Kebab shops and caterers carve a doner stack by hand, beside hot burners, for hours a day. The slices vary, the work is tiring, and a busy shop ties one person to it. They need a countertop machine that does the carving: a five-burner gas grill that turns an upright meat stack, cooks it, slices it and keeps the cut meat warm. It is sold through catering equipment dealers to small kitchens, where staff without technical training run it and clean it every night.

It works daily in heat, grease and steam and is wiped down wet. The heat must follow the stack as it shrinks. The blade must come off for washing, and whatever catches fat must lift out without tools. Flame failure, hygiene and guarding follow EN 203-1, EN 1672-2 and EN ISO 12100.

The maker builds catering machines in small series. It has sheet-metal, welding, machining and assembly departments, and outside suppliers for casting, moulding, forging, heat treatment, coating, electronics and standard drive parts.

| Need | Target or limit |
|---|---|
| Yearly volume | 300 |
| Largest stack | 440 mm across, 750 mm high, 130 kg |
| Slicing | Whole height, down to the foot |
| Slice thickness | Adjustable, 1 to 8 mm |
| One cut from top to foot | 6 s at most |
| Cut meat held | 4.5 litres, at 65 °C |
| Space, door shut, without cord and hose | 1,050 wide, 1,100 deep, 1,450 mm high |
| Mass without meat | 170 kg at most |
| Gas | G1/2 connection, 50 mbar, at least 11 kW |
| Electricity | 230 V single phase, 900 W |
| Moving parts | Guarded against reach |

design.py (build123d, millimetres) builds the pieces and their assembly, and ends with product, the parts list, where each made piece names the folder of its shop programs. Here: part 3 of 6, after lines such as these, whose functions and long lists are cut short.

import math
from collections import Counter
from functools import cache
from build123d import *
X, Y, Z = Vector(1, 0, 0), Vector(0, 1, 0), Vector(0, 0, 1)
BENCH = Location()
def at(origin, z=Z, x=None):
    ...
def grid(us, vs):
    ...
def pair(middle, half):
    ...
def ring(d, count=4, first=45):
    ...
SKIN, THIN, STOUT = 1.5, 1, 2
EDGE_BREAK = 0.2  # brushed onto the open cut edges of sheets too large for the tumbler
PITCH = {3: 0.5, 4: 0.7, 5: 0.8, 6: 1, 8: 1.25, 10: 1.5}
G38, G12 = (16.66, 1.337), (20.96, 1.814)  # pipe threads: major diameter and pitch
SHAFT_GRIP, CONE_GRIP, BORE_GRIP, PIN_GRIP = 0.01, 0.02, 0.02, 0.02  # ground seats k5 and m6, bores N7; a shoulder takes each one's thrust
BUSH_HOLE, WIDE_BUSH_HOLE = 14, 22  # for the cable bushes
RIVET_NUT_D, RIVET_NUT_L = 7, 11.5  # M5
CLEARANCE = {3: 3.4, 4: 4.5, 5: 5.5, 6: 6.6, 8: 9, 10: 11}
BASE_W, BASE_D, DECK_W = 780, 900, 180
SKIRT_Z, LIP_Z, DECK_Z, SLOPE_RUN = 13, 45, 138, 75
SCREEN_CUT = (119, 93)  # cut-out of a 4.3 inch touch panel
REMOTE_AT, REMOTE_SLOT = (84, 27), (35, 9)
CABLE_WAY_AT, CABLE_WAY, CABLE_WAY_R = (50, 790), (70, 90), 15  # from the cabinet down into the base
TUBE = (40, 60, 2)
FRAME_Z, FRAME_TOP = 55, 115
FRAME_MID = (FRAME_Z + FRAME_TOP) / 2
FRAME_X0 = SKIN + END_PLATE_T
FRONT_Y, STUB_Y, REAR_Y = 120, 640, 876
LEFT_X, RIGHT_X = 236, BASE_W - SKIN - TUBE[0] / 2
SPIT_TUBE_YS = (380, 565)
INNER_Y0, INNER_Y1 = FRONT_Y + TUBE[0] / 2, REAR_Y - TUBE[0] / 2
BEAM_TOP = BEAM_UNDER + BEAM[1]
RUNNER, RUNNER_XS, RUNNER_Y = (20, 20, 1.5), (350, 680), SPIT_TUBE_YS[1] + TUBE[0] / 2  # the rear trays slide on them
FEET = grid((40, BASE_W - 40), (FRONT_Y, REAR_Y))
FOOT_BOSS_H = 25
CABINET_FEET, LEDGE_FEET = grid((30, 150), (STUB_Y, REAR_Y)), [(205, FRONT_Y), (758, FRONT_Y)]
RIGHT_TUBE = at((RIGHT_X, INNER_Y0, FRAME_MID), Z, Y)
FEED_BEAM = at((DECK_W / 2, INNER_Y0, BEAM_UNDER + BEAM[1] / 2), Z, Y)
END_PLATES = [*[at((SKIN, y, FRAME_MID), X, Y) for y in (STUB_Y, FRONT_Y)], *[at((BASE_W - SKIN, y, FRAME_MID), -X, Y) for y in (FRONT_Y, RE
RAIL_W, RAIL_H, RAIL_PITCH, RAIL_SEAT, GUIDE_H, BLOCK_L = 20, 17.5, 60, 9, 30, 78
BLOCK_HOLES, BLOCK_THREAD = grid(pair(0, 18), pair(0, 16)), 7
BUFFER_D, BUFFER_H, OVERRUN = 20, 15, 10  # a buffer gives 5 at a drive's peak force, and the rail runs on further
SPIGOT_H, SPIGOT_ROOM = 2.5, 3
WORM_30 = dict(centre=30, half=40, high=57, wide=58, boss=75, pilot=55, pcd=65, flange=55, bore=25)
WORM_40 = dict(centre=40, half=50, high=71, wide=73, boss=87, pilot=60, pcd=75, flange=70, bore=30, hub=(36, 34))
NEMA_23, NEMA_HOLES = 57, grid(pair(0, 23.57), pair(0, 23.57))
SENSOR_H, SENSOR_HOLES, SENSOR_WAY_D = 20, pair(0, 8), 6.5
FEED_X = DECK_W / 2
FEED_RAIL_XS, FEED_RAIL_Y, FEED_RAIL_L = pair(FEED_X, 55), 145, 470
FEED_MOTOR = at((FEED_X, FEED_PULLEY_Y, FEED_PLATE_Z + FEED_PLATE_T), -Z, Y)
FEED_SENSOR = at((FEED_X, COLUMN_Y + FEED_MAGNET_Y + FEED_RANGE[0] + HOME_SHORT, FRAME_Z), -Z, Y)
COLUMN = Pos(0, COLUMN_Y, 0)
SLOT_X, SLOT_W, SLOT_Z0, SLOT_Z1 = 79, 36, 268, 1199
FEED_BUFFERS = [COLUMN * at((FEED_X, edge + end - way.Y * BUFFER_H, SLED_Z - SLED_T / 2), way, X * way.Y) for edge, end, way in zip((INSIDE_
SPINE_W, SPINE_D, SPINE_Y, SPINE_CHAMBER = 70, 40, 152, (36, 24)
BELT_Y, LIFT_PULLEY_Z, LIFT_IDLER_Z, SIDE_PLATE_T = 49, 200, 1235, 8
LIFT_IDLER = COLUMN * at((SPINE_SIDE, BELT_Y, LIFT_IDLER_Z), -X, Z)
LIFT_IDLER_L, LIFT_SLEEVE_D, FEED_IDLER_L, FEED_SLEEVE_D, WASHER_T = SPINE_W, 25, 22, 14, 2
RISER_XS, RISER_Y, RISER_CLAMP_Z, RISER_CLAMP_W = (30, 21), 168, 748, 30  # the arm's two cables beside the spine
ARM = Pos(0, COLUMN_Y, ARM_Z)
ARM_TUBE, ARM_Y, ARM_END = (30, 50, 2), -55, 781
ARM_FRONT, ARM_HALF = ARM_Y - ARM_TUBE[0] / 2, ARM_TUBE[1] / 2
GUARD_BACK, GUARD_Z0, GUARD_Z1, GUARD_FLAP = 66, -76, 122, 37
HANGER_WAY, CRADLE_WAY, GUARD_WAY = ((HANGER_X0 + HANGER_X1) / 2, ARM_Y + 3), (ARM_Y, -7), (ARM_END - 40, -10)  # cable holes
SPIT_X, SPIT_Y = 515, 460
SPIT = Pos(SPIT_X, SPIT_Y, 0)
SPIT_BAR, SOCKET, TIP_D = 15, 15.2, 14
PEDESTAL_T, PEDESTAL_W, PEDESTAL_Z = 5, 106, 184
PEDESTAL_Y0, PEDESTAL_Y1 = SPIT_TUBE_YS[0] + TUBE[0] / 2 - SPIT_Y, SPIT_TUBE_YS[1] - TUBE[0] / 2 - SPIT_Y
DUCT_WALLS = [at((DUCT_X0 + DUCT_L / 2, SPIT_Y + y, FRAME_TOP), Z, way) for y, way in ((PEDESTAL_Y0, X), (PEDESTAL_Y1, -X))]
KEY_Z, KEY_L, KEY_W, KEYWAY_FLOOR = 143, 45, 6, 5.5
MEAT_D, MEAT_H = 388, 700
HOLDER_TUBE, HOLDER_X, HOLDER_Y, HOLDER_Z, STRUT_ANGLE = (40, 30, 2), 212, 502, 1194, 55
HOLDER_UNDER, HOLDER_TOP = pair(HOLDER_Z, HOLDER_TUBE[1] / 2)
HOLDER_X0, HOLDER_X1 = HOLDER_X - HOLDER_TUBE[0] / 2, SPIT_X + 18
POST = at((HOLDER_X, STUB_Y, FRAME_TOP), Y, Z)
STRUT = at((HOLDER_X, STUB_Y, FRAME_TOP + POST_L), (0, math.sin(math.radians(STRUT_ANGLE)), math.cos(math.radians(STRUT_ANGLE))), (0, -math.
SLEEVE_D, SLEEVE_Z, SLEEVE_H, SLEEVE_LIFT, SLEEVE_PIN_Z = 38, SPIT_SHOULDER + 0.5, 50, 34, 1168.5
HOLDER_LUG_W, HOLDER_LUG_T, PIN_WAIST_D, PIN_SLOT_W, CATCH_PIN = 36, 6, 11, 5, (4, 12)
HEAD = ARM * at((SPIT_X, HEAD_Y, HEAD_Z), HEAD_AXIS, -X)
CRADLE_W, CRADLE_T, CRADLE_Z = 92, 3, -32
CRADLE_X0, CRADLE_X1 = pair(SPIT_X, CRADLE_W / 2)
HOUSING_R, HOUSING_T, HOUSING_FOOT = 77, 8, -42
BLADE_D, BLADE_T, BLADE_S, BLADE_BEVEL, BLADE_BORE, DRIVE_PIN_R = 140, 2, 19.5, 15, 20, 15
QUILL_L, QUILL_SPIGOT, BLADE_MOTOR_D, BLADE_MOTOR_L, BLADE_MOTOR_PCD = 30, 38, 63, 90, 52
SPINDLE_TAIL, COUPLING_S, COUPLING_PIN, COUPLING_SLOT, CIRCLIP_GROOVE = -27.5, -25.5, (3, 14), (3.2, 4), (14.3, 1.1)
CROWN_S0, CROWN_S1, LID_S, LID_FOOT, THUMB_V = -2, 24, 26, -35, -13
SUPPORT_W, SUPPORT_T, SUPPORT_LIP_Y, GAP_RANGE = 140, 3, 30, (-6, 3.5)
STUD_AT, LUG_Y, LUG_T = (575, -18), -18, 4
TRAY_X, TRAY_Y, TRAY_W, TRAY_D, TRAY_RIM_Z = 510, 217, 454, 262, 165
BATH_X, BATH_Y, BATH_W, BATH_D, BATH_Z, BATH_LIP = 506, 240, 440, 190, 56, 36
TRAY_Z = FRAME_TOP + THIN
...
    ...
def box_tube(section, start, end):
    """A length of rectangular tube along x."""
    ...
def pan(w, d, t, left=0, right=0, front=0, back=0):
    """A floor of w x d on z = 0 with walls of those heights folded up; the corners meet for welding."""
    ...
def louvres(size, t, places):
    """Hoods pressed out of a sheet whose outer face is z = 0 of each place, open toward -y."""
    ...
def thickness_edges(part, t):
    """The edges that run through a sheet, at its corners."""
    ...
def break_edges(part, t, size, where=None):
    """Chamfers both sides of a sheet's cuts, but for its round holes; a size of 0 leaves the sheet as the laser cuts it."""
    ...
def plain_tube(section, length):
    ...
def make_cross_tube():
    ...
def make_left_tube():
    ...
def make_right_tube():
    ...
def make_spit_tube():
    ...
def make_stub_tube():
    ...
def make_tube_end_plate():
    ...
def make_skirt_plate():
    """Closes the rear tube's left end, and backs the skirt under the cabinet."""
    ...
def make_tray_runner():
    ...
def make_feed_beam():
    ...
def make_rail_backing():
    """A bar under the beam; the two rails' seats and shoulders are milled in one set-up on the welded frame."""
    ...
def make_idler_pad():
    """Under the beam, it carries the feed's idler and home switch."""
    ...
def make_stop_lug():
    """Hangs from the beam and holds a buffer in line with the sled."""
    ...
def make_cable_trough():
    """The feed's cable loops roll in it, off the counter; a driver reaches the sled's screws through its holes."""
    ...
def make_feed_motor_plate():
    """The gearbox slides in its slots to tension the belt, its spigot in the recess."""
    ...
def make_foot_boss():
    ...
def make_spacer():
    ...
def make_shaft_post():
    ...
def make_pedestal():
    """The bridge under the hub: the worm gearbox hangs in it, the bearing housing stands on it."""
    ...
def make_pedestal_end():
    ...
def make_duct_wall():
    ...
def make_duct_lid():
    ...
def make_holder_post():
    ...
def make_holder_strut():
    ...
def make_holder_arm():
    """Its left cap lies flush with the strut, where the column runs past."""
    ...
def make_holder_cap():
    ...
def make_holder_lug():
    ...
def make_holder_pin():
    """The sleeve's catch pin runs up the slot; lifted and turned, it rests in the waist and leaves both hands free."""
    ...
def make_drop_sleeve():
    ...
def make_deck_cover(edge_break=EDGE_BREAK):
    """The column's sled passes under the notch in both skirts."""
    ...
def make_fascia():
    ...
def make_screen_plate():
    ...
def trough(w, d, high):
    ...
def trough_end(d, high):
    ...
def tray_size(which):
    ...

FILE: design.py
def make_side_tray_end():
    with BuildPart() as p:
        trough_end(*tray_size("side")[1:])
    return p.part


def make_strip_tray():
    with BuildPart() as p:
        trough(*tray_size("strip"))
    return p.part


def make_strip_tray_end():
    with BuildPart() as p:
        trough_end(*tray_size("strip")[1:])
    return p.part


def make_left_tray():
    """Lies on the duct's lid and drains into the rear tray."""
    w, d, high = tray_size("left")
    with BuildPart() as p:
        trough(w, d, high)
        pocket("z", 0, THIN, slots(*LEFT_TRAY_DRAIN, [(0, d / 2 - 10)]))
    return p.part


def make_left_tray_end():
    """Its ears straddle the duct."""
    middle = sum(DRIP_TRAYS["left"][2:4]) / 2 - SPIT_Y
    with BuildPart() as p:
        trough_end(*tray_size("left")[1:])
        pad("x", *pair(0, THIN / 2), rects(10, 20, [(PEDESTAL_Y0 - 5.5 - middle, 0), (PEDESTAL_Y1 + 5.5 - middle, 0)], 3))
    return p.part


def make_bath():
    """1.5 litres stand 18 deep and drain through the floor"""
    with BuildPart() as p:
        trough(BATH_W, BATH_D, FRAME_TOP - BATH_Z)
        pocket("z", 0, THIN, discs(DRAIN_BORE, [(DRAIN_X - BATH_X, y - BATH_Y) for y in DRAIN_YS]))
    return p.part

def make_bath_end():
    with BuildPart() as p:
        trough_end(BATH_D, FRAME_TOP - BATH_Z)
    return p.part


def make_bath_rim():
    with BuildPart() as p:
        pad("z", 0, THIN, rect(*pair(0, BATH_W / 2 + 4), -BATH_D / 2 - 22, BATH_D / 2 + BATH_LIP, 5))
        pocket("z", 0, THIN, rects(BATH_W - 2 * THIN, BATH_D - 2 * THIN))
    return p.part


def make_terminal_box():
    """A bell over the thermostat's live terminals, welded shut above and at its ends"""
    w, d, high = TERMINAL_BOX
    with BuildPart() as p:
        pad("y", *pair(0, d / 2), folded(SKIN, (w / 2, 0), (w / 2, high), (-w / 2, high), (-w / 2, 0)))
        pocket("z", 0, SKIN, discs(9), TERMINAL_BOX_AT.inverse() * THERMOSTAT)
        clear(THERMOSTAT_SCREWS, TERMINAL_BOX_AT)
        clear(TERMINAL_COVER_SCREWS, TERMINAL_BOX_AT)
    return p.part


def make_terminal_box_end():
    w, _, high = TERMINAL_BOX
    with BuildPart() as p:
        pad("y", *pair(0, SKIN / 2), outline((w / 2, 0), (w / 2, high, 2 * SKIN), (-w / 2, high, 2 * SKIN), (-w / 2, 0)))
        pocket("y", -SKIN, SKIN, discs(BUSH_HOLE, [(MAINS_WAY[0] - TERMINAL_BOX_AT.position.X, MAINS_WAY[1] - TERMINAL_BOX_AT.position.Z)]))
    return p.part


def make_terminal_cover():
    """Screwed into the bell's mouth from below"""
    x = TERMINAL_BOX[0] / 2 - SKIN
    with BuildPart() as p:
        pad("y", *pair(0, TERMINAL_BOX[1] / 2 - 0.3), folded(SKIN, (-x, 19), (-x, 0), (x - 0.3, 0)))
        tap(TERMINAL_COVER_SCREWS, TERMINAL_BOX_AT)
    return p.part


# ---- Heater
def make_guide_shaft():
    length = SHAFT_Y1 - SHAFT_Y0
    with BuildPart() as p:
        pad("z", 0, length, discs(SHAFT_D))
        for screws in SHAFT_SCREWS:
            tap(screws, GUIDE_SHAFTS[0], blind=True)
    return p.part


def make_heater_base(edge_break=EDGE_BREAK):
    """Its tongue reaches into the drive box and carries the lead nut."""
    z, x, half = HEATER_Z0 - HEATER_BASE_T, LEAD_X - SPIT_X, SHAFT_XS[1] - SPIT_X + 27
    knee = NUT_Y + HEATER_BASE_T + bend_radius(HEATER_BASE_T)
    with BuildPart() as p:
        pad("z", z, HEATER_Z0, outline((-half, -30, 8), (-WING_X - 20, -30), (-RECESS_X, RECESS_D - 16), (RECESS_X, RECESS_D - 16), (WING_X + 20, -30), (half, -30, 8), (half, knee), (x + TONGUE_W / 2, knee), (x + TONGUE_W / 2, TONGUE_BACK, 4), (half, TONGUE_BACK), (half, HEATER_D, 8), (-half, HEATER_D, 8)))
        pad("x", *pair(x, TONGUE_W / 2), folded(HEATER_BASE_T, (knee + 10, HEATER_Z0), (NUT_Y, HEATER_Z0), (NUT_Y, LEAD_Z - 26)))
        pocket("z", z, HEATER_Z0, rect(-135, 135, 78, 182, 10))
        pocket("z", z, HEATER_Z0, discs(ROD_D + 0.3, grid(pair(0, PIVOT_X), (PIVOT_Y,))))
        pocket("y", NUT_Y, NUT_Y + HEATER_BASE_T, discs(22.4, [(x, LEAD_Z)]))
        tap(BUSH_SCREWS, HEATER)
        tap(LEAD_NUT_SCREWS, HEATER)
        clear(MANIFOLD_SCREWS[0], HEATER)
        break_edges(p.part, HEATER_BASE_T, edge_break, lambda middle: middle.X < half + 1)
    return p.part


def wing_frames():
    """The middle of each slanted reflector, x along it."""
    return [at((side * (WING_X + RECESS_X) / 2, RECESS_D / 2, 0), Z, (WING_X - RECESS_X, -side * RECESS_D, 0)) for side in (-1, 1)]


def make_reflector(edge_break=EDGE_BREAK):
    edge = HEATER_HALF - SKIN
    with BuildPart() as p:
        pad("z", HEATER_Z0, HEATER_Z1, folded(THIN, (-edge, 0), (-WING_X, 0), (-RECESS_X, RECESS_D), (RECESS_X, RECESS_D), (WING_X, 0), (edge, 0)))
        for wing in wing_frames():
            pad("z", HEATER_Z1, HEATER_Z1 + WING_TAB[1], rect(*pair(0, WING_TAB[0] / 2), 0, THIN), frame=wing)
        pocket("y", RECESS_D, RECESS_D + THIN, rects(*BURNER_WINDOW, grid((0,), BURNER_ZS), 3))
        pocket("y", RECESS_D, RECESS_D + THIN, discs(CLEARANCE[6], [(PROBE_AT[0], z - PROBE_AT[1]) for z in BURNER_ZS]))
        clear(BURNER_FIXINGS, HEATER)
        break_edges(p.part, THIN, edge_break)
    return p.part


def heater_side(side):
    x, y = side * HEATER_HALF, HEATER_D - THIN
    with BuildPart() as p:
        pad("z", HEATER_Z0, HEATER_Z1, folded(SKIN, *[(x, 0), (x, y), (x - side * 22, y)][::side]))
        tap(HEATER_BACK_SCREWS, HEATER)
        if side > 0:
            pocket("x", 0, x, discs(14, [(TAP_Y, z + TAP_RISE) for z in BURNER_ZS]))
    return p.part


def make_left_heater_side():
    return heater_side(-1)


def make_right_heater_side():
    return heater_side(1)


def make_heater_top(edge_break=EDGE_BREAK):
    with BuildPart() as p:
        pad("z", 0, STOUT, outline((-HEATER_HALF, 0), (-WING_X, 0), (-RECESS_X, RECESS_D), (RECESS_X, RECESS_D), (WING_X, 0), (HEATER_HALF, 0), (HEATER_HALF, HEATER_D), (-HEATER_HALF, HEATER_D)))
        for wing in wing_frames():
            pocket("z", 0, STOUT, rects(WING_TAB[0] + 1, 2 * THIN + 0.6), wing)
        pocket("z", 0, STOUT, slots(70, 8, [(20 * k, 135) for k in range(-6, 7)], 90))  # flue slots
        tap(PIVOT_LUG_SCREWS, HEATER * Pos(0, 0, HEATER_Z1))
        clear(MANIFOLD_SCREWS[1], HEATER * Pos(0, 0, HEATER_Z1))
        break_edges(p.part, STOUT, edge_break)
    return p.part


def make_heater_back(edge_break=EDGE_BREAK):
    with BuildPart() as p:
        pad("y", -THIN, 0, rect(*pair(0, HEATER_HALF), HEATER_Z0 + 0.5, HEATER_Z1 - 0.5))
        pocket("y", -THIN, 0, slots(90, 8, grid((-110, 0, 110), [z + dz for z in BURNER_ZS for dz in (0, 20, 40)])))  # air for the burners
        pocket("y", -THIN, 0, discs(28, [(TAP_X, GAS_INLET_Z)]))
        clear(HEATER_BACK_SCREWS, HEATER * Pos(0, HEATER_D, 0))
        break_edges(p.part, THIN, edge_break)
    return p.part


def make_pivot_lug():
    with BuildPart() as p:
        pad("z", 0, PIVOT_LUG_T, rect(-20, 12, -12, 60, 6))
        pocket("z", 0, PIVOT_LUG_T, discs(ROD_D + 0.3))
        clear(PIVOT_LUG_SCREWS, PIVOT_LUGS[1])
    return p.part


def make_shutter(edge_break=EDGE_BREAK):
    tip, angle = SHUTTER_TIP[0], math.radians(SHUTTER_TIP[1])
    with BuildPart() as p:
        pad("z", *pair(0, SHUTTER_H / 2), folded(THIN, (-2, ROD_D / 2), (SHUTTER_W, ROD_D / 2), (SHUTTER_W + tip * math.cos(angle), ROD_D / 2 + tip * math.sin(angle))))
        fillet(thickness_edges(p.part, THIN).group_by(Axis.X)[-1], 10)
        break_edges(p.part, THIN, edge_break)
    return p.part


def make_shutter_rod():
    with BuildPart() as p:
        pad("z", 0, SHUTTER_ROD_L, discs(ROD_D))
    return p.part


def make_handle():
    with BuildPart() as p:
        with BuildLine(Plane.XZ) as path:
            FilletPolyline((0, 0), (HANDLE_H, 0), (HANDLE_H, HANDLE_L), (0, HANDLE_L), radius=HANDLE_R)
        sweep(Plane.YZ * discs(ROD_D), path.line)
    return p.part


def make_manifold():
    """Each tap is clamped to its flat face by a saddle, over a gasket"""
    z0 = HEATER_Z0 + MANIFOLD_CAP_T
    with BuildPart() as p:
        box_tube(MANIFOLD, 0, MANIFOLD_L)
        pocket("z", -MANIFOLD[1], 0, discs(8.2, [(z + TAP_RISE - z0, 0) for z in BURNER_ZS]))
        pocket("z", 0, MANIFOLD[1], discs(14, [(GAS_INLET_Z - z0, 0)]))
    return p.part


def make_manifold_cap():
    with BuildPart() as p:
        pad("z", 0, MANIFOLD_CAP_T, rect(-MANIFOLD_FOOT - 10, MANIFOLD[0] / 2 + 2, *pair(0, MANIFOLD[1] / 2 + 2), 3))
        pocket("z", 0, MANIFOLD_CAP_T, discs(5, [(-MANIFOLD_FOOT, 0)]))
    return p.part


def make_drive_box():
    lip = 28
    with BuildPart() as p:
        pad("z", BOX_Z0, BOX_Z1, folded(BOX_T, (BOX_X1, BOX_Y1 - lip), (BOX_X1, BOX_Y1), (BASE_W, BOX_Y1), (BASE_W, BOX_Y0), (BOX_X1, BOX_Y0), (BOX_X1, BOX_Y0 + lip)))
        pocket("x", BASE_W, BASE_W + BOX_T, rect(BOX_Y0 + 14, BOX_Y1 - 14, HEATER_Z0 - 10, BOX_Z1 + 10, 4))
        pocket("y", BOX_Y0, BOX_Y1, discs(LEAD_D + 3, [(LEAD_X, LEAD_Z)]))
        pocket("y", BOX_Y1 - BOX_T, BOX_Y1, discs(38.5, [(LEAD_X, HEATER_MOTOR_Z)]))  # NEMA 23 pilot
        for screws in (BOX_SCREWS, HEATER_MOTOR_SCREWS):
            clear(screws)
        for screws in (BOX_COVER_SCREWS, LEAD_BEARING_SCREWS, HEATER_SENSOR_SCREWS):
            tap(screws)
    return p.part


def make_drive_cover(edge_break=EDGE_BREAK):
    deep = BOX_X1 + SKIN - BASE_W
    with BuildPart() as p:
        pan(BOX_BACK - BOX_Y0, BOX_Z1 - BOX_Z0 + 4 * SKIN, SKIN, left=deep, front=deep, back=deep)
        pocket("y", -BOX_Z1, 0, discs(WIDE_BUSH_HOLE, [((BOX_BACK + BOX_Y0) / 2 - DRIVE_CABLE_AT[0], BOX_X1 + SKIN - LEAD_X)]))
        clear(BOX_COVER_SCREWS, DRIVE_COVER)
        break_edges(p.part, SKIN, edge_break, lambda middle: middle.Z > deep - 1 or middle.X > (BOX_BACK - BOX_Y0) / 2 - 1)
    return p.part


# ---- Cabinet
def make_cabinet_wall():
    x0, x1, y0, y1 = CABINET_X0, CABINET_X1, CABINET_Y0, CABINET_Y1
    with BuildPart() as p:
        pad("z", DECK_Z + STOUT, CABINET_Z1 - SKIN, folded(SKIN, (x0, y0 + CABINET_FLANGE), (x0, y0), (x1, y0), (x1, y1), (x0, y1), (x0, y1 - CABINET_FLANGE)))
        pocket("y", y1 - SKIN, y1, discs(16.3, [GLAND_AT]))
        pocket("y", y1 - SKIN, y1, slots(120, 5, [((x0 + x1) / 2, OUTLET_Z + 14 * (k - 2.5)) for k in range(6)]))  # the fan's outlet
        clear(POST_SCREWS)
        clear(SPACER_SCREWS)
    return p.part


def cabinet_plan():
    return rect(CABINET_X0, CABINET_X1, CABINET_Y0, CABINET_Y1, 2 * SKIN)


def make_cabinet_floor(edge_break=EDGE_BREAK):
    with BuildPart() as p:
        pad("z", DECK_Z, DECK_Z + STOUT, cabinet_plan())
        pocket("z", DECK_Z, DECK_Z + STOUT, rects(*CABLE_WAY, [CABLE_WAY_AT], CABLE_WAY_R))
        clear(CABINET_SCREWS)
        break_edges(p.part, STOUT, edge_break)
    return p.part


def make_cabinet_roof(edge_break=EDGE_BREAK):
    with BuildPart() as p:
        pad("z", -SKIN, 0, cabinet_plan())
        break_edges(p.part, SKIN, edge_break)
    return p.part


def make_door_rail():
    """One under the roof and one on the floor complete the flat frame that the door's seal bears on"""
    with BuildPart() as p:
        pad("x", CABINET_X0, CABINET_X0 + SKIN, rect(CABINET_Y0 + CABINET_FLANGE, CABINET_Y1 - CABINET_FLANGE, 0, DOOR_RAIL_H))
    return p.part


def make_outlet_hood():
    """Keeps splashes out of the slots in the cabinet's back"""
    w, high, deep = OUTLET_HOOD
    with BuildPart() as p:
        pan(w, high, THIN, left=deep, right=deep, back=deep)
    return p.part


def make_cabinet_door(edge_break=EDGE_BREAK):
    with BuildPart() as p:
        pan(CABINET_Y1 - CABINET_Y0, CABINET_Z1 - DOOR_Z0, SKIN, DOOR_D, DOOR_D, DOOR_D, DOOR_D)
        for place, d in (*[(place, PANEL_HOLE) for place in (*LOCKS, STOP_BUTTON, ISOLATOR)], (FAN, 116)):
            pocket("z", -SKIN, SKIN, discs(d), DOOR.inverse() * place)
        tap(FAN_SCREWS, DOOR)
        break_edges(p.part, SKIN, edge_break, lambda middle: middle.Z > DOOR_D - 1)
    return p.part


def make_door_stile():
    return plain_tube(DOOR_FRAME, DOOR_FRAME_ZS[1] - DOOR_FRAME_ZS[0] + DOOR_FRAME[0])


def make_door_batten():
    return plain_tube(DOOR_FRAME, DOOR_FRAME_YS[1] - DOOR_FRAME_YS[0] - DOOR_FRAME[0])


def make_vent_hood():
    with BuildPart() as p:
        pan(VENT_SIZE, VENT_SIZE, SKIN, left=VENT_D, right=VENT_D, front=VENT_LIP, back=VENT_D)
        louvres(VENT_LOUVRE, SKIN, VENT_LOUVRES)
    return p.part


def make_mounting_plate():
    place = on_panel(PANEL_Y, PANEL_Z)
    with BuildPart() as p:
        pad("z", -STOUT, 0, rects(*PANEL_SIZE, r=4))
        clear(PANEL_SCREWS, place)
        clear(STANDOFF_SCREWS, place)
        tap(DIN_SCREWS, place)
        tap(TIE_SCREWS, place)
        tap(DRIVER_SCREWS, place)
    return p.part


def make_controller_board():
    with BuildPart() as p:
        pad("z", 0, BOARD_T, rects(*BOARD_SIZE, r=BOARD_CORNER))
        pocket("z", 0, BOARD_T, discs(3.2, BOARD_HOLES))
    return p.part


# ---- Standard parts
HEADS = {"Button screw": {3: (5.7, 1.65), 4: (7.6, 2.2), 5: (9.5, 2.75), 6: (10.5, 3.3), 8: (14, 4.4)}, "Cap screw": {3: (5.5, 3), 4: (7, 4), 5: (8.5, 5), 6: (10, 6), 8: (13, 8), 10: (16, 10)}}


@cache
def make_screw(kind, d, length):
    tip = [(0, -length), (d - PITCH[d], -length), (d, PITCH[d] / 2 - length)]
    with BuildPart() as p:
        if kind in HEADS:
            across, top = HEADS[kind][d]
            crown = [(across, 0.15 * top), (0.9 * across, 0.4 * top), (0.5 * across, top)] if kind == "Button screw" else [(across, 0.9 * top), (0.9 * across, top)]
            turn(*tip, (d, 0), (across, 0), *crown, (0, top))
        else:
            top = 0
            turn(*tip, *([(d, -0.62 * d), (2.24 * d, 0)] if kind == "Countersunk screw" else [(d, 0)]), (0, 0))
        pocket("z", top - 0.35 * d, top, hexagon(0.5 * d))
    return p.part


def screws(name):
    return [place * make_screw(s.kind, s.d, s.length) for s in Screws.sets if s.name == name for place in s.places]


def make_nut(d, across_flats, high):
    with BuildPart() as p:
        pad("z", 0, high, hexagon(across_flats))
        pocket("z", 0, high, discs(d))
    return p.part


def make_lock_nut(d, across_flats, hexagon_h, high):
    with BuildPart() as p:
        add(make_nut(d, across_flats, hexagon_h))
        turn((d, hexagon_h), (0.94 * across_flats, hexagon_h), (0.8 * across_flats, high), (d, high))
    return p.part


def make_knurled_nut(d, across, high):
    with BuildPart() as p:
        turn((d, 0), (across / 2, 0), (across / 2, 0.57 * high), (across, 0.57 * high), (across, high), (d, high))
    return p.part


def make_ring(bore, outside, high):
    with BuildPart() as p:
        pad("z", 0, high, discs(outside, bore=bore))
    return p.part


def make_rod(d, length):
    with BuildPart() as p:
        pad("z", -length, 0, discs(d))
    return p.part


def make_inner_ring(bore, outside, wide):
    return make_ring(bore, bore + 0.32 * (outside - bore), wide)


def make_outer_ring(bore, outside, wide):
    return make_ring(bore + 0.32 * (outside - bore) + 0.5, outside, wide)


def make_taper_cone():
    with BuildPart() as p:
        turn((25, 0), (35, 0), (42, 12), (42, 15), (25, 15))
    return p.part


def make_taper_cup():
    with BuildPart() as p:
        turn((35.1, 0), (47, 0), (47, 11.5), (41.8, 11.5))
    return p.part


def make_lip_seal(bore, seat):
    outside = seat + 0.3
    with BuildPart() as p:
        turn((bore, 2), (bore, 3), (bore + 3, 7), (outside, 7), (outside, 0), (outside - 3, 0), (outside - 3, 5), (bore + 4, 5), (bore + 2, 2))
    return p.part


def make_shoulder_screw(grip):
    with BuildPart() as p:
        turn((0, -7), (5, -7), (5, 0), (7, 0), (7, grip), (11, grip), (11, grip + 2.7), (0, grip + 2.7))
        pocket("z", grip + 1.4, grip + 2.7, rects(12, 1.2))
    return p.part


def make_circlip():
    with BuildPart() as p:
        pad("z", -1, 0, discs(18.6, bore=CIRCLIP_GROOVE[0]))
        pad("z", -1, 0, discs(3.6, grid(pair(0, 2.6), (8.7,)), 1.7))
        pocket("z", -1, 0, rect(-0.7, 0.7, 0, 12))
    return p.part


def make_weld_stud():
    with BuildPart() as p:
        turn((0, 0), (11, 0), (11, 1), (5, 1), (5, 12), (0, 12))
    return p.part


def make_cable_bush(hole, grip):
    with BuildPart() as p:
        turn((hole - 2, -5), (hole - 0.4, -5), (hole + 1, -grip - 0.1), (hole - 0.1, -grip - 0.1), (hole - 0.1, 0), (hole + 2.5, 0), (hole + 2.5, 1), (hole - 2, 1))
    return p.part


def make_edge_trim(size, r, t):
    """A rubber U strip laid round an opening in a wall from z = 0 to t."""
    w, h = size
    with BuildPart() as p:
        pad("z", -1, t + 1, rects(w + 4, h + 4, r=r + 2))
        pocket("z", 0, t, rects(w + 6, h + 6))
        pad("z", 0, t, rects(w + 0.1, h + 0.1, r=r))
        pocket("z", -1, t + 1, rects(w - 2, h - 2, r=r - 1))
    return p.part


def make_cable_tie():
    with BuildPart() as p:
        pad("z", 14, 18.8, rect(-TIE_ROOM - 1.2, SKIN + 1.2, *pair(0, TIE_W / 2 + 1.2), 1.2))
        pad("z", 13, 19.8, rect(SKIN, SKIN + 6, -4, 4))
        pocket("z", 13, 19.8, rect(-TIE_ROOM, SKIN, *pair(0, TIE_W / 2)))
    return p.part


def make_cable_clamp():
    x = SLOT_X - SPINE_W / 2
    with BuildPart() as p:
        pad("z", *pair(RISER_CLAMP_Z, 8), rect(x - RISER_CLAMP_W, x, SPINE_Y - 7, RISER_Y + 7, 1))
        for riser_x, d in zip(RISER_XS, (5.5, 4)):
            pocket("z", *pair(RISER_CLAMP_Z, 8), discs(d, [(riser_x, RISER_Y)]))
        clear(RISER_SCREW, COLUMN)
    return p.part


def make_rivet_nut():
    with BuildPart() as p:
        turn((5.6, 0), (RIVET_NUT_D + 0.1, 0), (RIVET_NUT_D + 0.1, -5.5), (RIVET_NUT_D - 0.1, -6), (RIVET_NUT_D - 0.1, -RIVET_NUT_L), (5, -RIVET_NUT_L), (5, -5.5), (5.6, -5.5))
    return p.part


def make_key():
    with BuildPart() as p:
        pad("x", KEYWAY_FLOOR, KEYWAY_FLOOR + KEY_W, slots(KEY_L, KEY_W, angle=90))
    return p.part


def make_levelling_foot():
    with BuildPart() as p:
        turn((0, 0), (40, 0), (40, 5), (22, 12), (10, 12), (10, 50), (0, 50))
    return p.part


# ---- Bought units of the drives, to their catalogue sizes
def rail_section(grow=0):
    half = RAIL_W / 2 + grow
    side = [(half, -grow), (half, 7 - grow), (half - 2.5, 9.5 - grow), (half - 2.5, 11.5 + grow), (half, 14 + grow), (half, RAIL_H + grow)]
    return outline(*side, *[(-u, v) for u, v in side[::-1]])


def make_rail(length):
    with BuildPart() as p:
        pad("x", 0, length, rail_section())
        with Locations(*[(x, 0, RAIL_H) for x in rail_holes(length)]):
            CounterBoreHole(3, 4.75, RAIL_H - RAIL_SEAT, RAIL_H)
    return p.part


def make_guide_block():
    with BuildPart() as p:
        pad("x", *pair(0, BLOCK_L / 2), rect(-22, 22, 4.6, GUIDE_H - 1, 1))
        pad("x", *pair(0, 25), rect(-22, 22, 6, GUIDE_H))
        pocket("x", *pair(0, BLOCK_L), rail_section(0.03))
        pocket("z", GUIDE_H - BLOCK_THREAD, GUIDE_H, discs(5, BLOCK_HOLES))
    return p.part


def make_buffer():
    with BuildPart() as p:
        turn((0, -6), (5, -6), (5, 0), (BUFFER_D, 0), (BUFFER_D, BUFFER_H, 2), (0, BUFFER_H))
    return p.part


def stepper_body(axis, start, length, centre=(0, 0)):
    half, u, v = NEMA_23 / 2, *centre
    pad(axis, start, start + length, outline(*[(u + a * half, v + b * half) for a, b in ((-1, -0.7), (-0.7, -1), (0.7, -1), (1, -0.7), (1, 0.7), (0.7, 1), (-0.7, 1), (-1, 0.7))]))


def make_gear_motor(size, motor_l, side=1, brake_l=0):
    """A worm gearbox with its mounting face on z = 0, and a NEMA 23 stepper along x."""
    worm, end = (side * size["centre"], -size["wide"] / 2), size["flange"] + motor_l
    with BuildPart() as p:
        pad("z", 3 - size["wide"], -3, rect(*pair(0, size["half"]), -side * size["half"], side * size["high"], 8))
        pad("z", -size["wide"], 0, discs(size["boss"]))
        pad("z", -size["wide"] - SPIGOT_H, SPIGOT_H, discs(size["pilot"]))
        pad("x", size["half"] - 8, size["flange"] + 6, rects(NEMA_23, NEMA_23, [worm], 5))
        stepper_body("x", size["flange"], motor_l, worm)
        if brake_l:
            pad("x", end, end + brake_l, discs(54, [worm]))
        pad("x", end - 22, end - 4, rects(12, 24, [(worm[0] + side * (NEMA_23 / 2 + 5), worm[1])]))  # keyed socket
        pocket("z", -size["wide"] - SPIGOT_H, SPIGOT_H, discs(size["bore"]))
        if "hub" in size:
            pocket("z", *pair(worm[1], size["hub"][1] / 2), discs(size["hub"][0]))
        pocket("z", -12, 0, discs(6, ring(size["pcd"])))
    return p.part


def make_output_shaft(length):
    with BuildPart() as p:
        turn((0, -WORM_30["wide"] - SPIGOT_H), (24.9, -WORM_30["wide"] - SPIGOT_H), (24.9, SPIGOT_H), (14, SPIGOT_H), (14, length - 0.5), (13, length), (0, length))
        pad("x", 0, 9, slots(length - 14, 5, [(0, length / 2 + 5)], 90))
    return p.part


def make_hollow_output():
    """The gearbox's own bearings hold it by the wheel's hub."""
    with BuildPart() as p:
        pad("z", -WORM_40["wide"] - SPIGOT_H, SPIGOT_H, discs(29.9, bore=18))
        pad("z", *pair(-WORM_40["wide"] / 2, WORM_40["hub"][1] / 2 - 0.05), discs(WORM_40["hub"][0] - 0.1, bore=18))
        pocket("z", -WORM_40["wide"] - SPIGOT_H, SPIGOT_H, rect(-11.8, 0, -3, 3))
    return p.part


def make_stepper():
    with BuildPart() as p:
        stepper_body("z", -56, 56)
        pad("z", -6, 0, rects(NEMA_23, NEMA_23, r=4))
        pad("z", 0, 1.6, discs(38.1))
        pocket("z", -20, 1.6, discs(8.1))
        pocket("z", -7, 0, discs(4, NEMA_HOLES))
    return p.part


def make_stepper_shaft():
    with BuildPart() as p:
        pad("z", -19, 25, discs(8))
    return p.part


def toothed_wheel(size, z):
    """Teeth between two flanges, from z up."""
    pitch, tip, top = size["pitch"], size["tip"] / 2, z + 1 + size["face"]
    pad("z", z, top + 1, discs(size["flange"]))
    pocket("z", z + 1, top, discs(size["flange"] + 2, bore=size["tip"]))
    with BuildSketch() as gaps:
        with PolarLocations(tip, size["teeth"]):
            Polygon((-0.26 * pitch, -0.18 * pitch), (0.2, -0.3 * pitch), (0.2, 0.3 * pitch), (-0.26 * pitch, 0.18 * pitch), align=None)
    pocket("z", z + 1, top, gaps.sketch)

def make_pulley(size, bore, hub_d, set_screw, place):
    with BuildPart() as p:
        pad("z", 0, size["hub"], discs(hub_d))
        toothed_wheel(size, size["hub"])
        pocket("z", 0, 60, discs(bore))
        if bore == 14:
            pocket("z", 0, 60, rect(0, 9.3, -2.5, 2.5))
        pocket("x", -hub_d, 0, discs(set_screw.d, [(0, set_screw.seen_from(place)[0].position.Z)]))
    return p.part


def make_idler(size, middle, sleeve_d):
    with BuildPart() as p:
        toothed_wheel(size, middle - size["face"] / 2 - 1)
        pocket("z", 0, 2 * middle, discs(sleeve_d + 0.1))
    return p.part


def make_belt(size, centres):
    """The belt's back, round two like wheels on x; its teeth are left off"""
    with BuildPart() as p:
        pad("z", *pair(0, size["belt"] / 2), slots(centres + size["tip"] + 2 * size["band"], size["tip"] + 2 * size["band"], [(centres / 2, 0)]))
        pocket("z", *pair(0, size["belt"]), slots(centres + size["tip"], size["tip"], [(centres / 2, 0)]))
    return p.part


def make_home_sensor():
    with BuildPart() as p:
        pad("z", 0, SENSOR_H, rects(26, 12, r=2))
        pocket("z", 0, SENSOR_H, discs(CLEARANCE[3], grid(SENSOR_HOLES, (0,))))
    return p.part


def make_beam_sensor():
    with BuildPart() as p:
        pad("z", 0, 11, rects(20, 32, r=2))
        pad("x", 10, 11, discs(8, [(0, 5.5)]))
        pocket("z", 0, 11, discs(CLEARANCE[3], BEAM_SENSOR_HOLES))
    return p.part


def make_blade_motor():
    with BuildPart() as p:
        turn((0, -BLADE_MOTOR_L), (BLADE_MOTOR_D - 6, -BLADE_MOTOR_L), (BLADE_MOTOR_D, 3 - BLADE_MOTOR_L), (BLADE_MOTOR_D, 0), (24.95, 0), (24.95, 2), (8.1, 2), (8.1, -30), (0, -30))
        pocket("z", -10, 0, discs(5, ring(BLADE_MOTOR_PCD)))
    return p.part


def make_blade_motor_shaft():
    with BuildPart() as p:
        pad("z", -29, 18, discs(7.98))
        pocket("x", -4, 4, discs(COUPLING_PIN[0] - PIN_GRIP, [(0, COUPLING_S + QUILL_L)]))
    return p.part


def make_bush_block():
    with BuildPart() as p:
        pad("x", *pair(0, BUSH_L / 2), rect(-27, 27, BUSH_TOP - BUSH_H, BUSH_TOP, 2))
        pocket("x", *pair(0, BUSH_L), discs(SHAFT_D + 0.04))
        pocket("z", -BUSH_H, BUSH_H, discs(5.2, grid(pair(0, 20), pair(0, 20))))
    return p.part


def make_flange_housing():
    with BuildPart() as p:
        pad("z", 0, 7, outline((-44, 0, 7), (0, -21, 19), (44, 0, 7), (0, 21, 19)))
        pad("z", 0, 12, discs(35))
        pocket("z", 0, 12, discs(18.1))
        pocket("z", 0, 7, discs(7, grid(pair(0, 24), (0,))))  # their play tensions the belt
    return p.part


def make_flange_ring():
    with BuildPart() as p:
        pad("z", 1.5, 17, discs(18, bore=LEAD_D))
        tap(LEAD_RING_SCREWS, LEAD_BEARINGS[0])
    return p.part


def make_lead_nut():
    with BuildPart() as p:
        turn((LEAD_D + 0.1, -25), (22, -25), (22, 0), (44, 0), (44, 5), (LEAD_D + 0.1, 5))
        pocket("z", 0, 5, discs(CLEARANCE[4], ring(NUT_PCD)))
    return p.part


def make_star_knob(d, high, bore, deep):
    with BuildPart() as p:
        turn((0, 0), (d / 2, 0), (d / 2, 0.4 * high), (d, 0.55 * high), (d, high, 3), (0, high))
        pocket("z", 0, high, discs(0.3 * d, ring(1.12 * d, 6)))
        pocket("z", 0, deep, discs(bore))
    return p.part


def make_hand_knob():
    with BuildPart() as p:
        add(make_star_knob(40, 26, LEAD_D, 15))
        pocket("x", -LEAD_D, 0, discs(HAND_KNOB_SCREW.d, [(0, 5)]))
    return p.part


# ---- Bought units of the grill and the bath
def make_burner():
    """Its face lies on z = 0, y points down; the mixing tube opens toward the tap's nozzle."""
    above, below = BURNER_FLANGE
    with BuildPart() as p:
        pad("z", 0, 6, rect(-104, 104, -above, below))
        pad("z", 0, 6, rect(*pair(0, BURNER_EAR_W / 2), -below, 0))
        pocket("z", 0, 6, rect(*pair(0, BURNER_EAR_W / 2 + 1), above, below))
        pad("z", 0, 40, rects(*BURNER_WINDOW, r=5))
        pad("x", -60, TAP_X - 37, discs(30, [(-TAP_RISE, TAP_Y - RECESS_D - THIN)]))
        pocket("x", -50, TAP_X, discs(24, [(-TAP_RISE, TAP_Y - RECESS_D - THIN)]))
        pocket("z", 12, 38, rects(180, 116))
        pocket("z", 38, 50, discs(18, [(-36, -TAP_RISE)]))
        pocket("z", 0, 12, rects(93, 124, grid(pair(0, 48), (0,))))
        pocket("z", 0, 6, discs(4, [(x, -z) for x, z in BURNER_SCREWS]))
        pocket("z", 0, 6, discs(CLEARANCE[6], [PROBE_AT]))
    return p.part


def make_burner_mesh():
    w, h = BURNER_WINDOW[0] - 2, BURNER_WINDOW[1] - 2
    gap = Rot(0, 0, 45) * Wire.make_rect(*[MESH_PITCH / math.sqrt(2) - MESH_WIRE] * 2)
    places = [place for less in (0, 1) for place in GridLocations(MESH_PITCH, MESH_PITCH, int(w // MESH_PITCH) - less, int(h // MESH_PITCH) - less)]
    mesh = Face(rects(w, h, r=3).wire(), [place * gap for place in places])
    with BuildPart() as p:
        extrude(mesh, amount=0.6, dir=-Z, clean=False)
    return p.part


def make_flame_probe():
    """Its collar bears on the reflector, and its tip is bent up into the flame."""
    with BuildPart() as p:
        pad("z", -THIN - 3, -THIN, hexagon(10))
        pad("z", -THIN, 16, discs(6))
        with BuildLine(Plane.YZ) as path:
            FilletPolyline((0, -THIN - 3), (0, -13), (-28, -4), radius=5)
        sweep(Pos(0, 0, -THIN - 3) * discs(4), path.line)
    return p.part


def make_plaque():
    with BuildPart() as p:
        pad("z", 2, 12, rects(93, 124))
    return p.part


def make_gas_tap():
    """The spindle points along z, the inlet along x."""
    face = TAP_SEAT - TAP_GASKET
    with BuildPart() as p:
        turn((6, -34), (9, -28), (9, -18), (24, -18), (24, 20), (16, 20), (16, 30), (8.1, 30), (8.1, -6 - TAP_STROKE), (2, -6 - TAP_STROKE), (2, -34))
        pad("x", 8, face, discs(14))
        pad("x", face - 6, face, rects(18, 42, r=4))
        pad("x", face, TAP_SEAT + 3, discs(8))
        pad("y", -24, -8, discs(11))  # the thermocouple's magnet valve
        pocket("x", 0, TAP_SEAT + 3, discs(4))
        pocket("x", face - 6, face, discs(4, grid((0,), SADDLE_SCREWS)))
    return p.part


def make_tap_saddle():
    back = TAP_SEAT + MANIFOLD[1]
    with BuildPart() as p:
        pad("x", back, back + SADDLE_T, rects(14, 42, r=4))
        pocket("x", back, back + SADDLE_T, discs(CLEARANCE[4], grid((0,), SADDLE_SCREWS)))
    return p.part


def knob_flat(d):
    return rect(-d / 2, d / 2, d / 4, d / 2)


def make_tap_spindle():
    """The plug's cross hole faces the inlet a quarter turn on."""
    with BuildPart() as p:
        pad("z", -6, SPINDLE_END, discs(8))
        pocket("z", -6, 2, discs(4))
        pocket("y", -4, 0, discs(3.5))
        pocket("z", SPINDLE_END - 17, SPINDLE_END, knob_flat(8))
    return p.part


def make_gas_inlet():
    with BuildPart() as p:
        turn((14, 0), (19, 0), (19, 32), (26, 38), (26, 58), (G12[0], 58), (G12[0], 42), (14, 42))
    return p.part


def make_knob(d, high, bore, deep):
    with BuildPart() as p:
        turn((0, 0), (d, 0), (d, 4), (0.75 * d, 0.5 * high), (0, 0.5 * high))
        pad("z", 4, high, slots(0.8 * d, 0.28 * d, angle=90))
        pocket("z", 0, deep, discs(bore - KNOB_GRIP))
        pad("z", 0, deep, knob_flat(bore))
    return p.part


def make_drain_elbow():
    """Welded under the bath's floor; its socket looks along x."""
    half = BATH_Z - DRAIN_Z
    with BuildPart() as p:
        pad("x", -half, ELBOW_L, rects(2 * half, 2 * half, r=2))
        pocket("z", -DRAIN_BORE / 2, half, discs(DRAIN_BORE))
        pocket("x", 0, ELBOW_L, discs(DRAIN_BORE - 1))
        pocket("x", ELBOW_L - 14, ELBOW_L, discs(G38[0]))
    return p.part


def make_drain_valve():
    """The inlet looks along -x; the spout points out and the stem up."""
    with BuildPart() as p:
        pad("x", -24, -10, hexagon(24))
        pad("x", -12, 14, discs(27))
        pad("x", 14, 30, discs(15))
        pad("z", 0, 22, discs(17))
        pocket("x", -24, -12, discs(G38[0]))
        pocket("x", -12, 30, discs(8))
        pocket("z", -8, 22, discs(13.1))
    return p.part


def make_valve_handle():
    with BuildPart() as p:
        add(Pos(0, 0, 26) * make_star_knob(38, 26, 8, 1))
        pad("z", -8, 28, discs(13))
        pocket("y", -7, 7, discs(8))
    return p.part


def make_heating_mat():
    with BuildPart() as p:
        pad("z", -2, 0, rects(BATH_W - 80, BATH_D - 50, r=8))
    return p.part


def make_thermostat():
    with BuildPart() as p:
        pad("z", -30, 0, rects(42, 34, r=3))
        pocket("z", -15, 0, discs(6.1))
        pocket("z", -7, 0, discs(4, grid(pair(0, 14), (0,))))
    return p.part


def make_thermostat_spindle():
    with BuildPart() as p:
        pad("z", -14, 14.5, discs(6))
        pocket("z", 3, 14.5, knob_flat(6))
    return p.part


def make_meat():
    """The stack in its layers."""
    layers = [(MEAT_D - (3, 0, 5, 1, 4)[k % 5], 28 * k) for k in range(1, MEAT_H // 28 - 1)]
    with BuildPart() as p:
        turn((0, 0), (MEAT_D - 24, 0), *layers, (MEAT_D - 6, MEAT_H - 22), (MEAT_D - 50, MEAT_H), (MEAT_D / 2, MEAT_H + 16), (0, MEAT_H + 24))
        pocket("z", 0, 2 * MEAT_H, rects(SPIT_BAR, SPIT_BAR))
    return p.part


# ---- Bought electrical units
def make_touch_panel():
    with BuildPart() as p:
        pad("z", SKIN, SKIN + 5, rects(129, 103, r=3))
        pad("z", -30, SKIN, rects(SCREEN_CUT[0] - 0.4, SCREEN_CUT[1] - 0.4, r=2))
        pocket("z", SKIN + 3, SKIN + 5, rects(96, 55, [(0, 2)]))
        pocket("z", SKIN + 4, SKIN + 5, discs(3, [(52, -40)]))  # power lamp
        pocket("z", -16, -10, rects(8, 40, grid(pair(0, SCREEN_CUT[0] / 2), (0,))))
    return p.part


def make_panel_clip():
    with BuildPart() as p:
        pad("z", -16, 0, rect(SCREEN_CUT[0] / 2 - 0.2, SCREEN_CUT[0] / 2 + 4, -30, 30))
        pad("z", -16, -10, rects(8, 40, [(SCREEN_CUT[0] / 2, 0)]))
    return p.part


def make_display():
    with BuildPart() as p:
        pad("z", SKIN + 3, SKIN + 4.5, rects(96, 55, [(0, 2)]))
    return p.part


def make_remote_receiver():
    with BuildPart() as p:
        pad("y", -SKIN, SKIN, slots(*REMOTE_SLOT))
        pad("y", SKIN, 12, rects(46, 16, r=2))
    return p.part


def make_hinge_leaf(side):
    """The half with the pin is welded to the cabinet, the other to the door."""
    foot = CABINET_Y1 - HINGE_AT[1]
    with BuildPart() as p:
        pad("z", *pair(-20 * side, 20), discs(HINGE_D))
        pad("z", *pair(-20 * side, 20), rect(0, 13 if side > 0 else -20, foot, foot + 4))
        pad("z", 0, 20, discs(6 if side > 0 else 6.1), Mode.ADD if side > 0 else Mode.SUBTRACT)
    return p.part


def make_door_seal():
    """A hollow strip on the door's frame"""
    x, (y0, y1), (z0, z1), half = DOOR_FRAME_X + DOOR_FRAME[0] / 2, DOOR_FRAME_YS, DOOR_FRAME_ZS, 4.5
    with BuildPart() as p:
        pad("x", x, x + DOOR_SEAL_T, rect(y0 - half, y1 + half, z0 - half, z1 + half, 3))
        pocket("x", DOOR_X, CABINET_X1, rect(y0 + half, y1 - half, z0 + half, z1 - half))
    return p.part


def make_filter_mat():
    with BuildPart() as p:
        pad("z", SKIN, VENT_D, rects(*[VENT_SIZE - 2 * SKIN] * 2))
    return p.part


def make_type_plate():
    with BuildPart() as p:
        pad("y", -TYPE_PLATE[2], 0, rects(*TYPE_PLATE[:2], r=3))
    return p.part


def make_lock_body():
    with BuildPart() as p:
        turn((10.1, -9), (24, -9), (32, 0), (22, 0), (22, DOOR_D), (10.1, DOOR_D))
    return p.part


def make_lock_barrel():
    """Only its key turns it, since the terminals behind the door stay live."""
    with BuildPart() as p:
        turn((0, -12), (19, -12), (20, -11.5), (20, -9), (10, -9), (10, DOOR_D + SKIN + 3), (0, DOOR_D + SKIN + 3))
        pocket("z", -12, 6, rects(2, 7))
    return p.part


def make_lock_cam():
    """Its ramps draw the door onto its seal."""
    tongue, middle = slots(48, 18, [(-15, 0)]), DOOR_D + SKIN + 1.5
    with BuildPart() as p:
        pad("z", middle, middle + 1.5, tongue)
        extrude(Pos(0, 0, middle) * tongue, amount=-1.5, taper=65)
        pocket("z", 0, 2 * DOOR_D, discs(10))
    return p.part


def make_stop_button():
    with BuildPart() as p:
        turn((0, -46), (30, -46), (40, -42), (40, -32), (22, -30), (22, 14), (0, 14))
    return p.part


def make_stop_collar():
    with BuildPart() as p:
        pad("z", -1, 0, rects(44, 66, r=3))
        pad("z", -28, -1, discs(32))
        pocket("z", -28, 0, discs(22))
    return p.part


def make_switch_body(w, h, deep):
    with BuildPart() as p:
        pad("z", SKIN, deep, rects(w, h, r=3))
        pocket("z", SKIN, 14, discs(22))
    return p.part


def make_isolator_front():
    with BuildPart() as p:
        pad("z", -7, 0, rects(56, 56, r=4))
        turn((0, -22), (28, -22), (30, -7), (22, -7), (22, 14), (0, 14))
        pad("z", -32, -10, slots(46, 12, [(5, -5)], -45))
    return p.part


def make_fan():
    with BuildPart() as p:
        pad("z", 0, 25, rects(120, 120, r=6))
        pocket("z", 0, 22, discs(114, bore=44))
        for angle in (0, 90, 180, 270):
            with BuildSketch() as window:
                add(discs(114, bore=44))
                add(Rot(0, 0, angle) * rect(3, 60, 3, 60), mode=Mode.INTERSECT)
            pocket("z", 22, 25, window.sketch)
        for angle in range(0, 360, 60):
            pad("x", 20, 55, slots(26, 1.5, [(0, 11)], 40), frame=Rot(0, 0, angle))
        clear(FAN_SCREWS, FAN)
    return p.part


def make_gland():
    with BuildPart() as p:
        turn((9, -8), (16, -8), (16, 0), (19, 0), (19, 3.5), (15, 3.5), (15, 5.5), (21, 5.5), (21, 20), (15, 25), (9, 25))
    return p.part


def make_mains_plug():
    with BuildPart() as p:
        turn((0, 0), (13, 0), (16, 22), (36, 34), (37, 58), (0, 58))
        pad("z", 58, 77, discs(4.8, grid(pair(0, 9.5), (0,))))
    return p.part


def make_din_rail():
    half = [(13.5, 0), (13.5, DIN_H - 1), (17.5, DIN_H - 1), (17.5, DIN_H), (12.5, DIN_H), (12.5, 1)]
    with BuildPart() as p:
        pad("x", *pair(0, DIN_L / 2), outline(*half, *[(-u, v) for u, v in half[::-1]]))
        pocket("z", 0, 1, discs(CLEARANCE[4], grid(pair(0, 100), (0,))))
    return p.part


def make_din_device(wide, high, deep, nose=0):
    """Its foot hooks round the rail."""
    with BuildPart() as p:
        pad("z", 4, deep, rects(wide, high))
        if nose:
            pad("z", deep, deep + nose, rects(wide, 45))
        pocket("x", *pair(0, wide), rect(-17.55, 17.55, DIN_H - 1.05, DIN_H))
        pocket("x", *pair(0, wide), rect(-16.9, 16.9, 0, DIN_H))
    return p.part


def make_stepper_driver():
    with BuildPart() as p:
        pad("z", 0, 3, rects(34, 118))
        pad("z", 0, 76, rect(-7, 17, -50, 50))
        for x in (-16, -12):
            pad("z", 0, 70, rects(1.5, 100, [(x, 0)]))
        pad("z", 76, 88, rects(10, 36, grid((8,), pair(0, 24))))  # power and signal plugs
        pocket("z", 0, 3, discs(CLEARANCE[3], grid((0,), pair(0, 56))))
    return p.part


# ---- Places of the remaining copies
NUT_YS, NUT_H = (LUG_Y, LUG_Y + LUG_T), 11.5
NUT_RUNS = (NUT_YS[0] - NUT_H - ARM_Y - ARM_TUBE[0] / 2, SUPPORT_LIP_Y - SUPPORT_T - NUT_YS[1] - NUT_H)
SETTING_NUTS = [ARM * at((STUD_AT[0], y, STUD_AT[1]), way) for y, way in zip(NUT_YS, (-Y, Y))]
TRIM_Y0, TRIM_Y1, TRIM_L = ARM_FRONT - 3 * STOUT, GUARD_BACK + 2 * STOUT, 162
NIPPLE_GRIP, WAVE_GAP, TRIM_WASHER_T = 11, 0.55, 1.5
NIPPLE_L = VALVE_X - 24 - DRAIN_X - ELBOW_L + 2 * NIPPLE_GRIP
RIVET_NUTS = [*[place * Pos(0, 0, -BOX_T - SKIN) for place in BOX_SCREWS.places], *[place * Pos(0, 0, -SKIN) for place in POST_SCREWS.places]]
LEAD_Y0, LEAD_L = BOX_Y0 - 18, 341
BLADE, DRIVE_PIN_S = HEAD * at((0, 0, BLADE_S + BLADE_T), -Z, X), BLADE_S + BLADE_T - 10.3
THUMB_SCREWS = [HEAD * at((side * (HOUSING_R + 2 * SKIN), THUMB_V, HOUSING_T / 2), side * X) for side in (-1, 1)]
LUG_TOP = HEATER_Z1 + STOUT + PIVOT_LUG_T
CABLE_BUSHES = [Pos(FEED_X, FEED_SENSOR.position.Y, BEAM_TOP), ARM * at((*HANGER_WAY, -ARM_HALF), -Z), ARM * at((CRADLE_X0 + CRADLE_T, *CRADLE_WAY), X), ARM * at((CRADLE_X1 - CRADLE_T, *CRADLE_WAY), -X), ARM * at((GUARD_WAY[0], ARM_Y + ARM_TUBE[0] / 2, GUARD_WAY[1]), Y), *TERMINAL_BOX_WAYS]
WIDE_CABLE_BUSHES = [at((BASE_W, *DRIVE_CABLE_AT), X), at((LEAD_X, DRIVE_CABLE_AT[0], BOX_Z0 - 2 * SKIN), -Z)]
MAINS_PLUG = at((GLAND_AT[0] + 140, CABINET_Y1 + 70, 18.5), X, Y)
VALVES = [Pos(VALVE_X, y, DRAIN_Z) for y in DRAIN_YS]


def tray_place(which, z=FRAME_TOP):
    x0, x1, y0, y1, _ = DRIP_TRAYS[which]
    return Pos((x0 + x1) / 2, (y0 + y1) / 2, z)


FRONT_TRAY, BATH = Pos(TRAY_X, TRAY_Y, TRAY_Z), Pos(BATH_X, BATH_Y, BATH_Z)
SIDE_TRAY, STRIP_TRAY, LEFT_TRAY = tray_place("side"), tray_place("strip", TRAY_Z), tray_place("left", PEDESTAL_Z)
REAR_TRAYS = [tray_place("rear") * Pos(0, k * (tray_size("rear")[1] + 1.5), 0) for k in range(2)]


def ends(w, *places):
    return [place * Pos(x, 0, 0) for place in places for x in pair(0, (w - THIN) / 2)]


def copies(shape, places):
    return [place * shape for place in places]


if __name__ == "__main__":
    assembly = Compound(children=[
        *copies(make_cross_tube(), [Pos(FRAME_X0, y, FRAME_MID) for y in (FRONT_Y, REAR_Y)]),  # Cross tube
        at((LEFT_X, INNER_Y0, FRAME_MID), Z, Y) * make_left_tube(),  # Left tube-1
        RIGHT_TUBE * make_right_tube(),  # Right tube-1
        *copies(make_spit_tube(), [Pos(LEFT_X + TUBE[0] / 2, y, FRAME_MID) for y in SPIT_TUBE_YS]),  # Spit tube
        Pos(FRAME_X0, STUB_Y, FRAME_MID) * make_stub_tube(),  # Stub tube-1
        *copies(make_tube_end_plate(), END_PLATES),  # Tube end plate
        BENCH * make_skirt_plate(),  # Skirt plate-1
        *copies(make_tray_runner(), [at((x, RUNNER_Y, FRAME_TOP - RUNNER[1] / 2), Z, Y) for x in RUNNER_XS]),  # Tray runner
        FEED_BEAM * make_feed_beam(),  # Feed beam-1
        *copies(make_rail_backing(), [FEED_RAILS[0], FEED_RAILS[1] * Pos(FEED_RAIL_L, 0, 0) * Rot(0, 0, 180)]),  # Rail backing
        BENCH * make_idler_pad(),  # Idler pad-1
        *copies(make_stop_lug(), FEED_BUFFERS),  # Stop lug
        BENCH * make_cable_trough(),  # Cable trough-1
        *copies(make_rivet_nut(), RIVET_NUTS),  # Rivet nut
        Pos(FEED_MOTOR.position) * make_feed_motor_plate(),  # Feed motor plate-1
        *copies(make_foot_boss(), [Pos(x, y, FRAME_Z - FOOT_BOSS_H) for x, y in FEET]),  # Foot boss
        *copies(make_levelling_foot(), [Pos(x, y, 0) for x, y in FEET]),  # Levelling foot
        *copies(make_nut(10, 16, 8.4), [*[at((x, y, FRAME_Z - FOOT_BOSS_H), -Z) for x, y in FEET], LIFT_IDLER * at((0, 0, -SIDE_PLATE_T - WASHER_T), -Z)]),  # Nut M10
        *copies(make_spacer(), [*[Pos(x, y, FRAME_TOP) for x, y in CABINET_FEET + LEDGE_FEET], *[at((PANEL_X + STOUT, y, z), X) for y, z in PANEL_FEET]]),  # Spacer
        *copies(make_shaft_post(), [at((x, y, SHAFT_Z), -Y, X) for y in (SHAFT_Y0, SHAFT_Y1 + SHAFT_POST_T) for x in SHAFT_XS]),  # Shaft post
        SPIT * make_pedestal(),  # Pedestal-1
        SPIT * Pos(PEDESTAL_W / 2, 0, 0) * make_pedestal_end(),  # Pedestal end-1
        *copies(make_duct_wall(), DUCT_WALLS),  # Duct wall
        SPIT * make_duct_lid(),  # Duct lid-1
        POST * make_holder_post(),  # Holder post-1
        STRUT * make_holder_strut(),  # Holder strut-1
        Pos(HOLDER_X0 + STOUT, HOLDER_Y, HOLDER_Z) * make_holder_arm(),  # Holder arm-1
        *copies(make_holder_cap(), [Pos(x, HOLDER_Y, HOLDER_Z) for x in (HOLDER_X0, HOLDER_X1)]),  # Holder cap
        SPIT * Pos(0, 0, HOLDER_TOP) * make_holder_lug(),  # Holder lug-1
        SPIT * Pos(0, 0, HOLDER_TOP) * make_holder_pin(),  # Holder pin-1
        SPIT * Pos(0, 0, SLEEVE_Z) * make_drop_sleeve(),  # Drop sleeve-1
        SPIT * at((PIN_WAIST_D / 2 + 0.2, 0, SLEEVE_PIN_Z), X) * make_ring(0, *CATCH_PIN),  # Catch pin-1
        BENCH * make_deck_cover(),  # Deck cover-1
        BENCH * make_fascia(),  # Fascia-1
        BENCH * make_screen_plate(),  # Screen plate-1
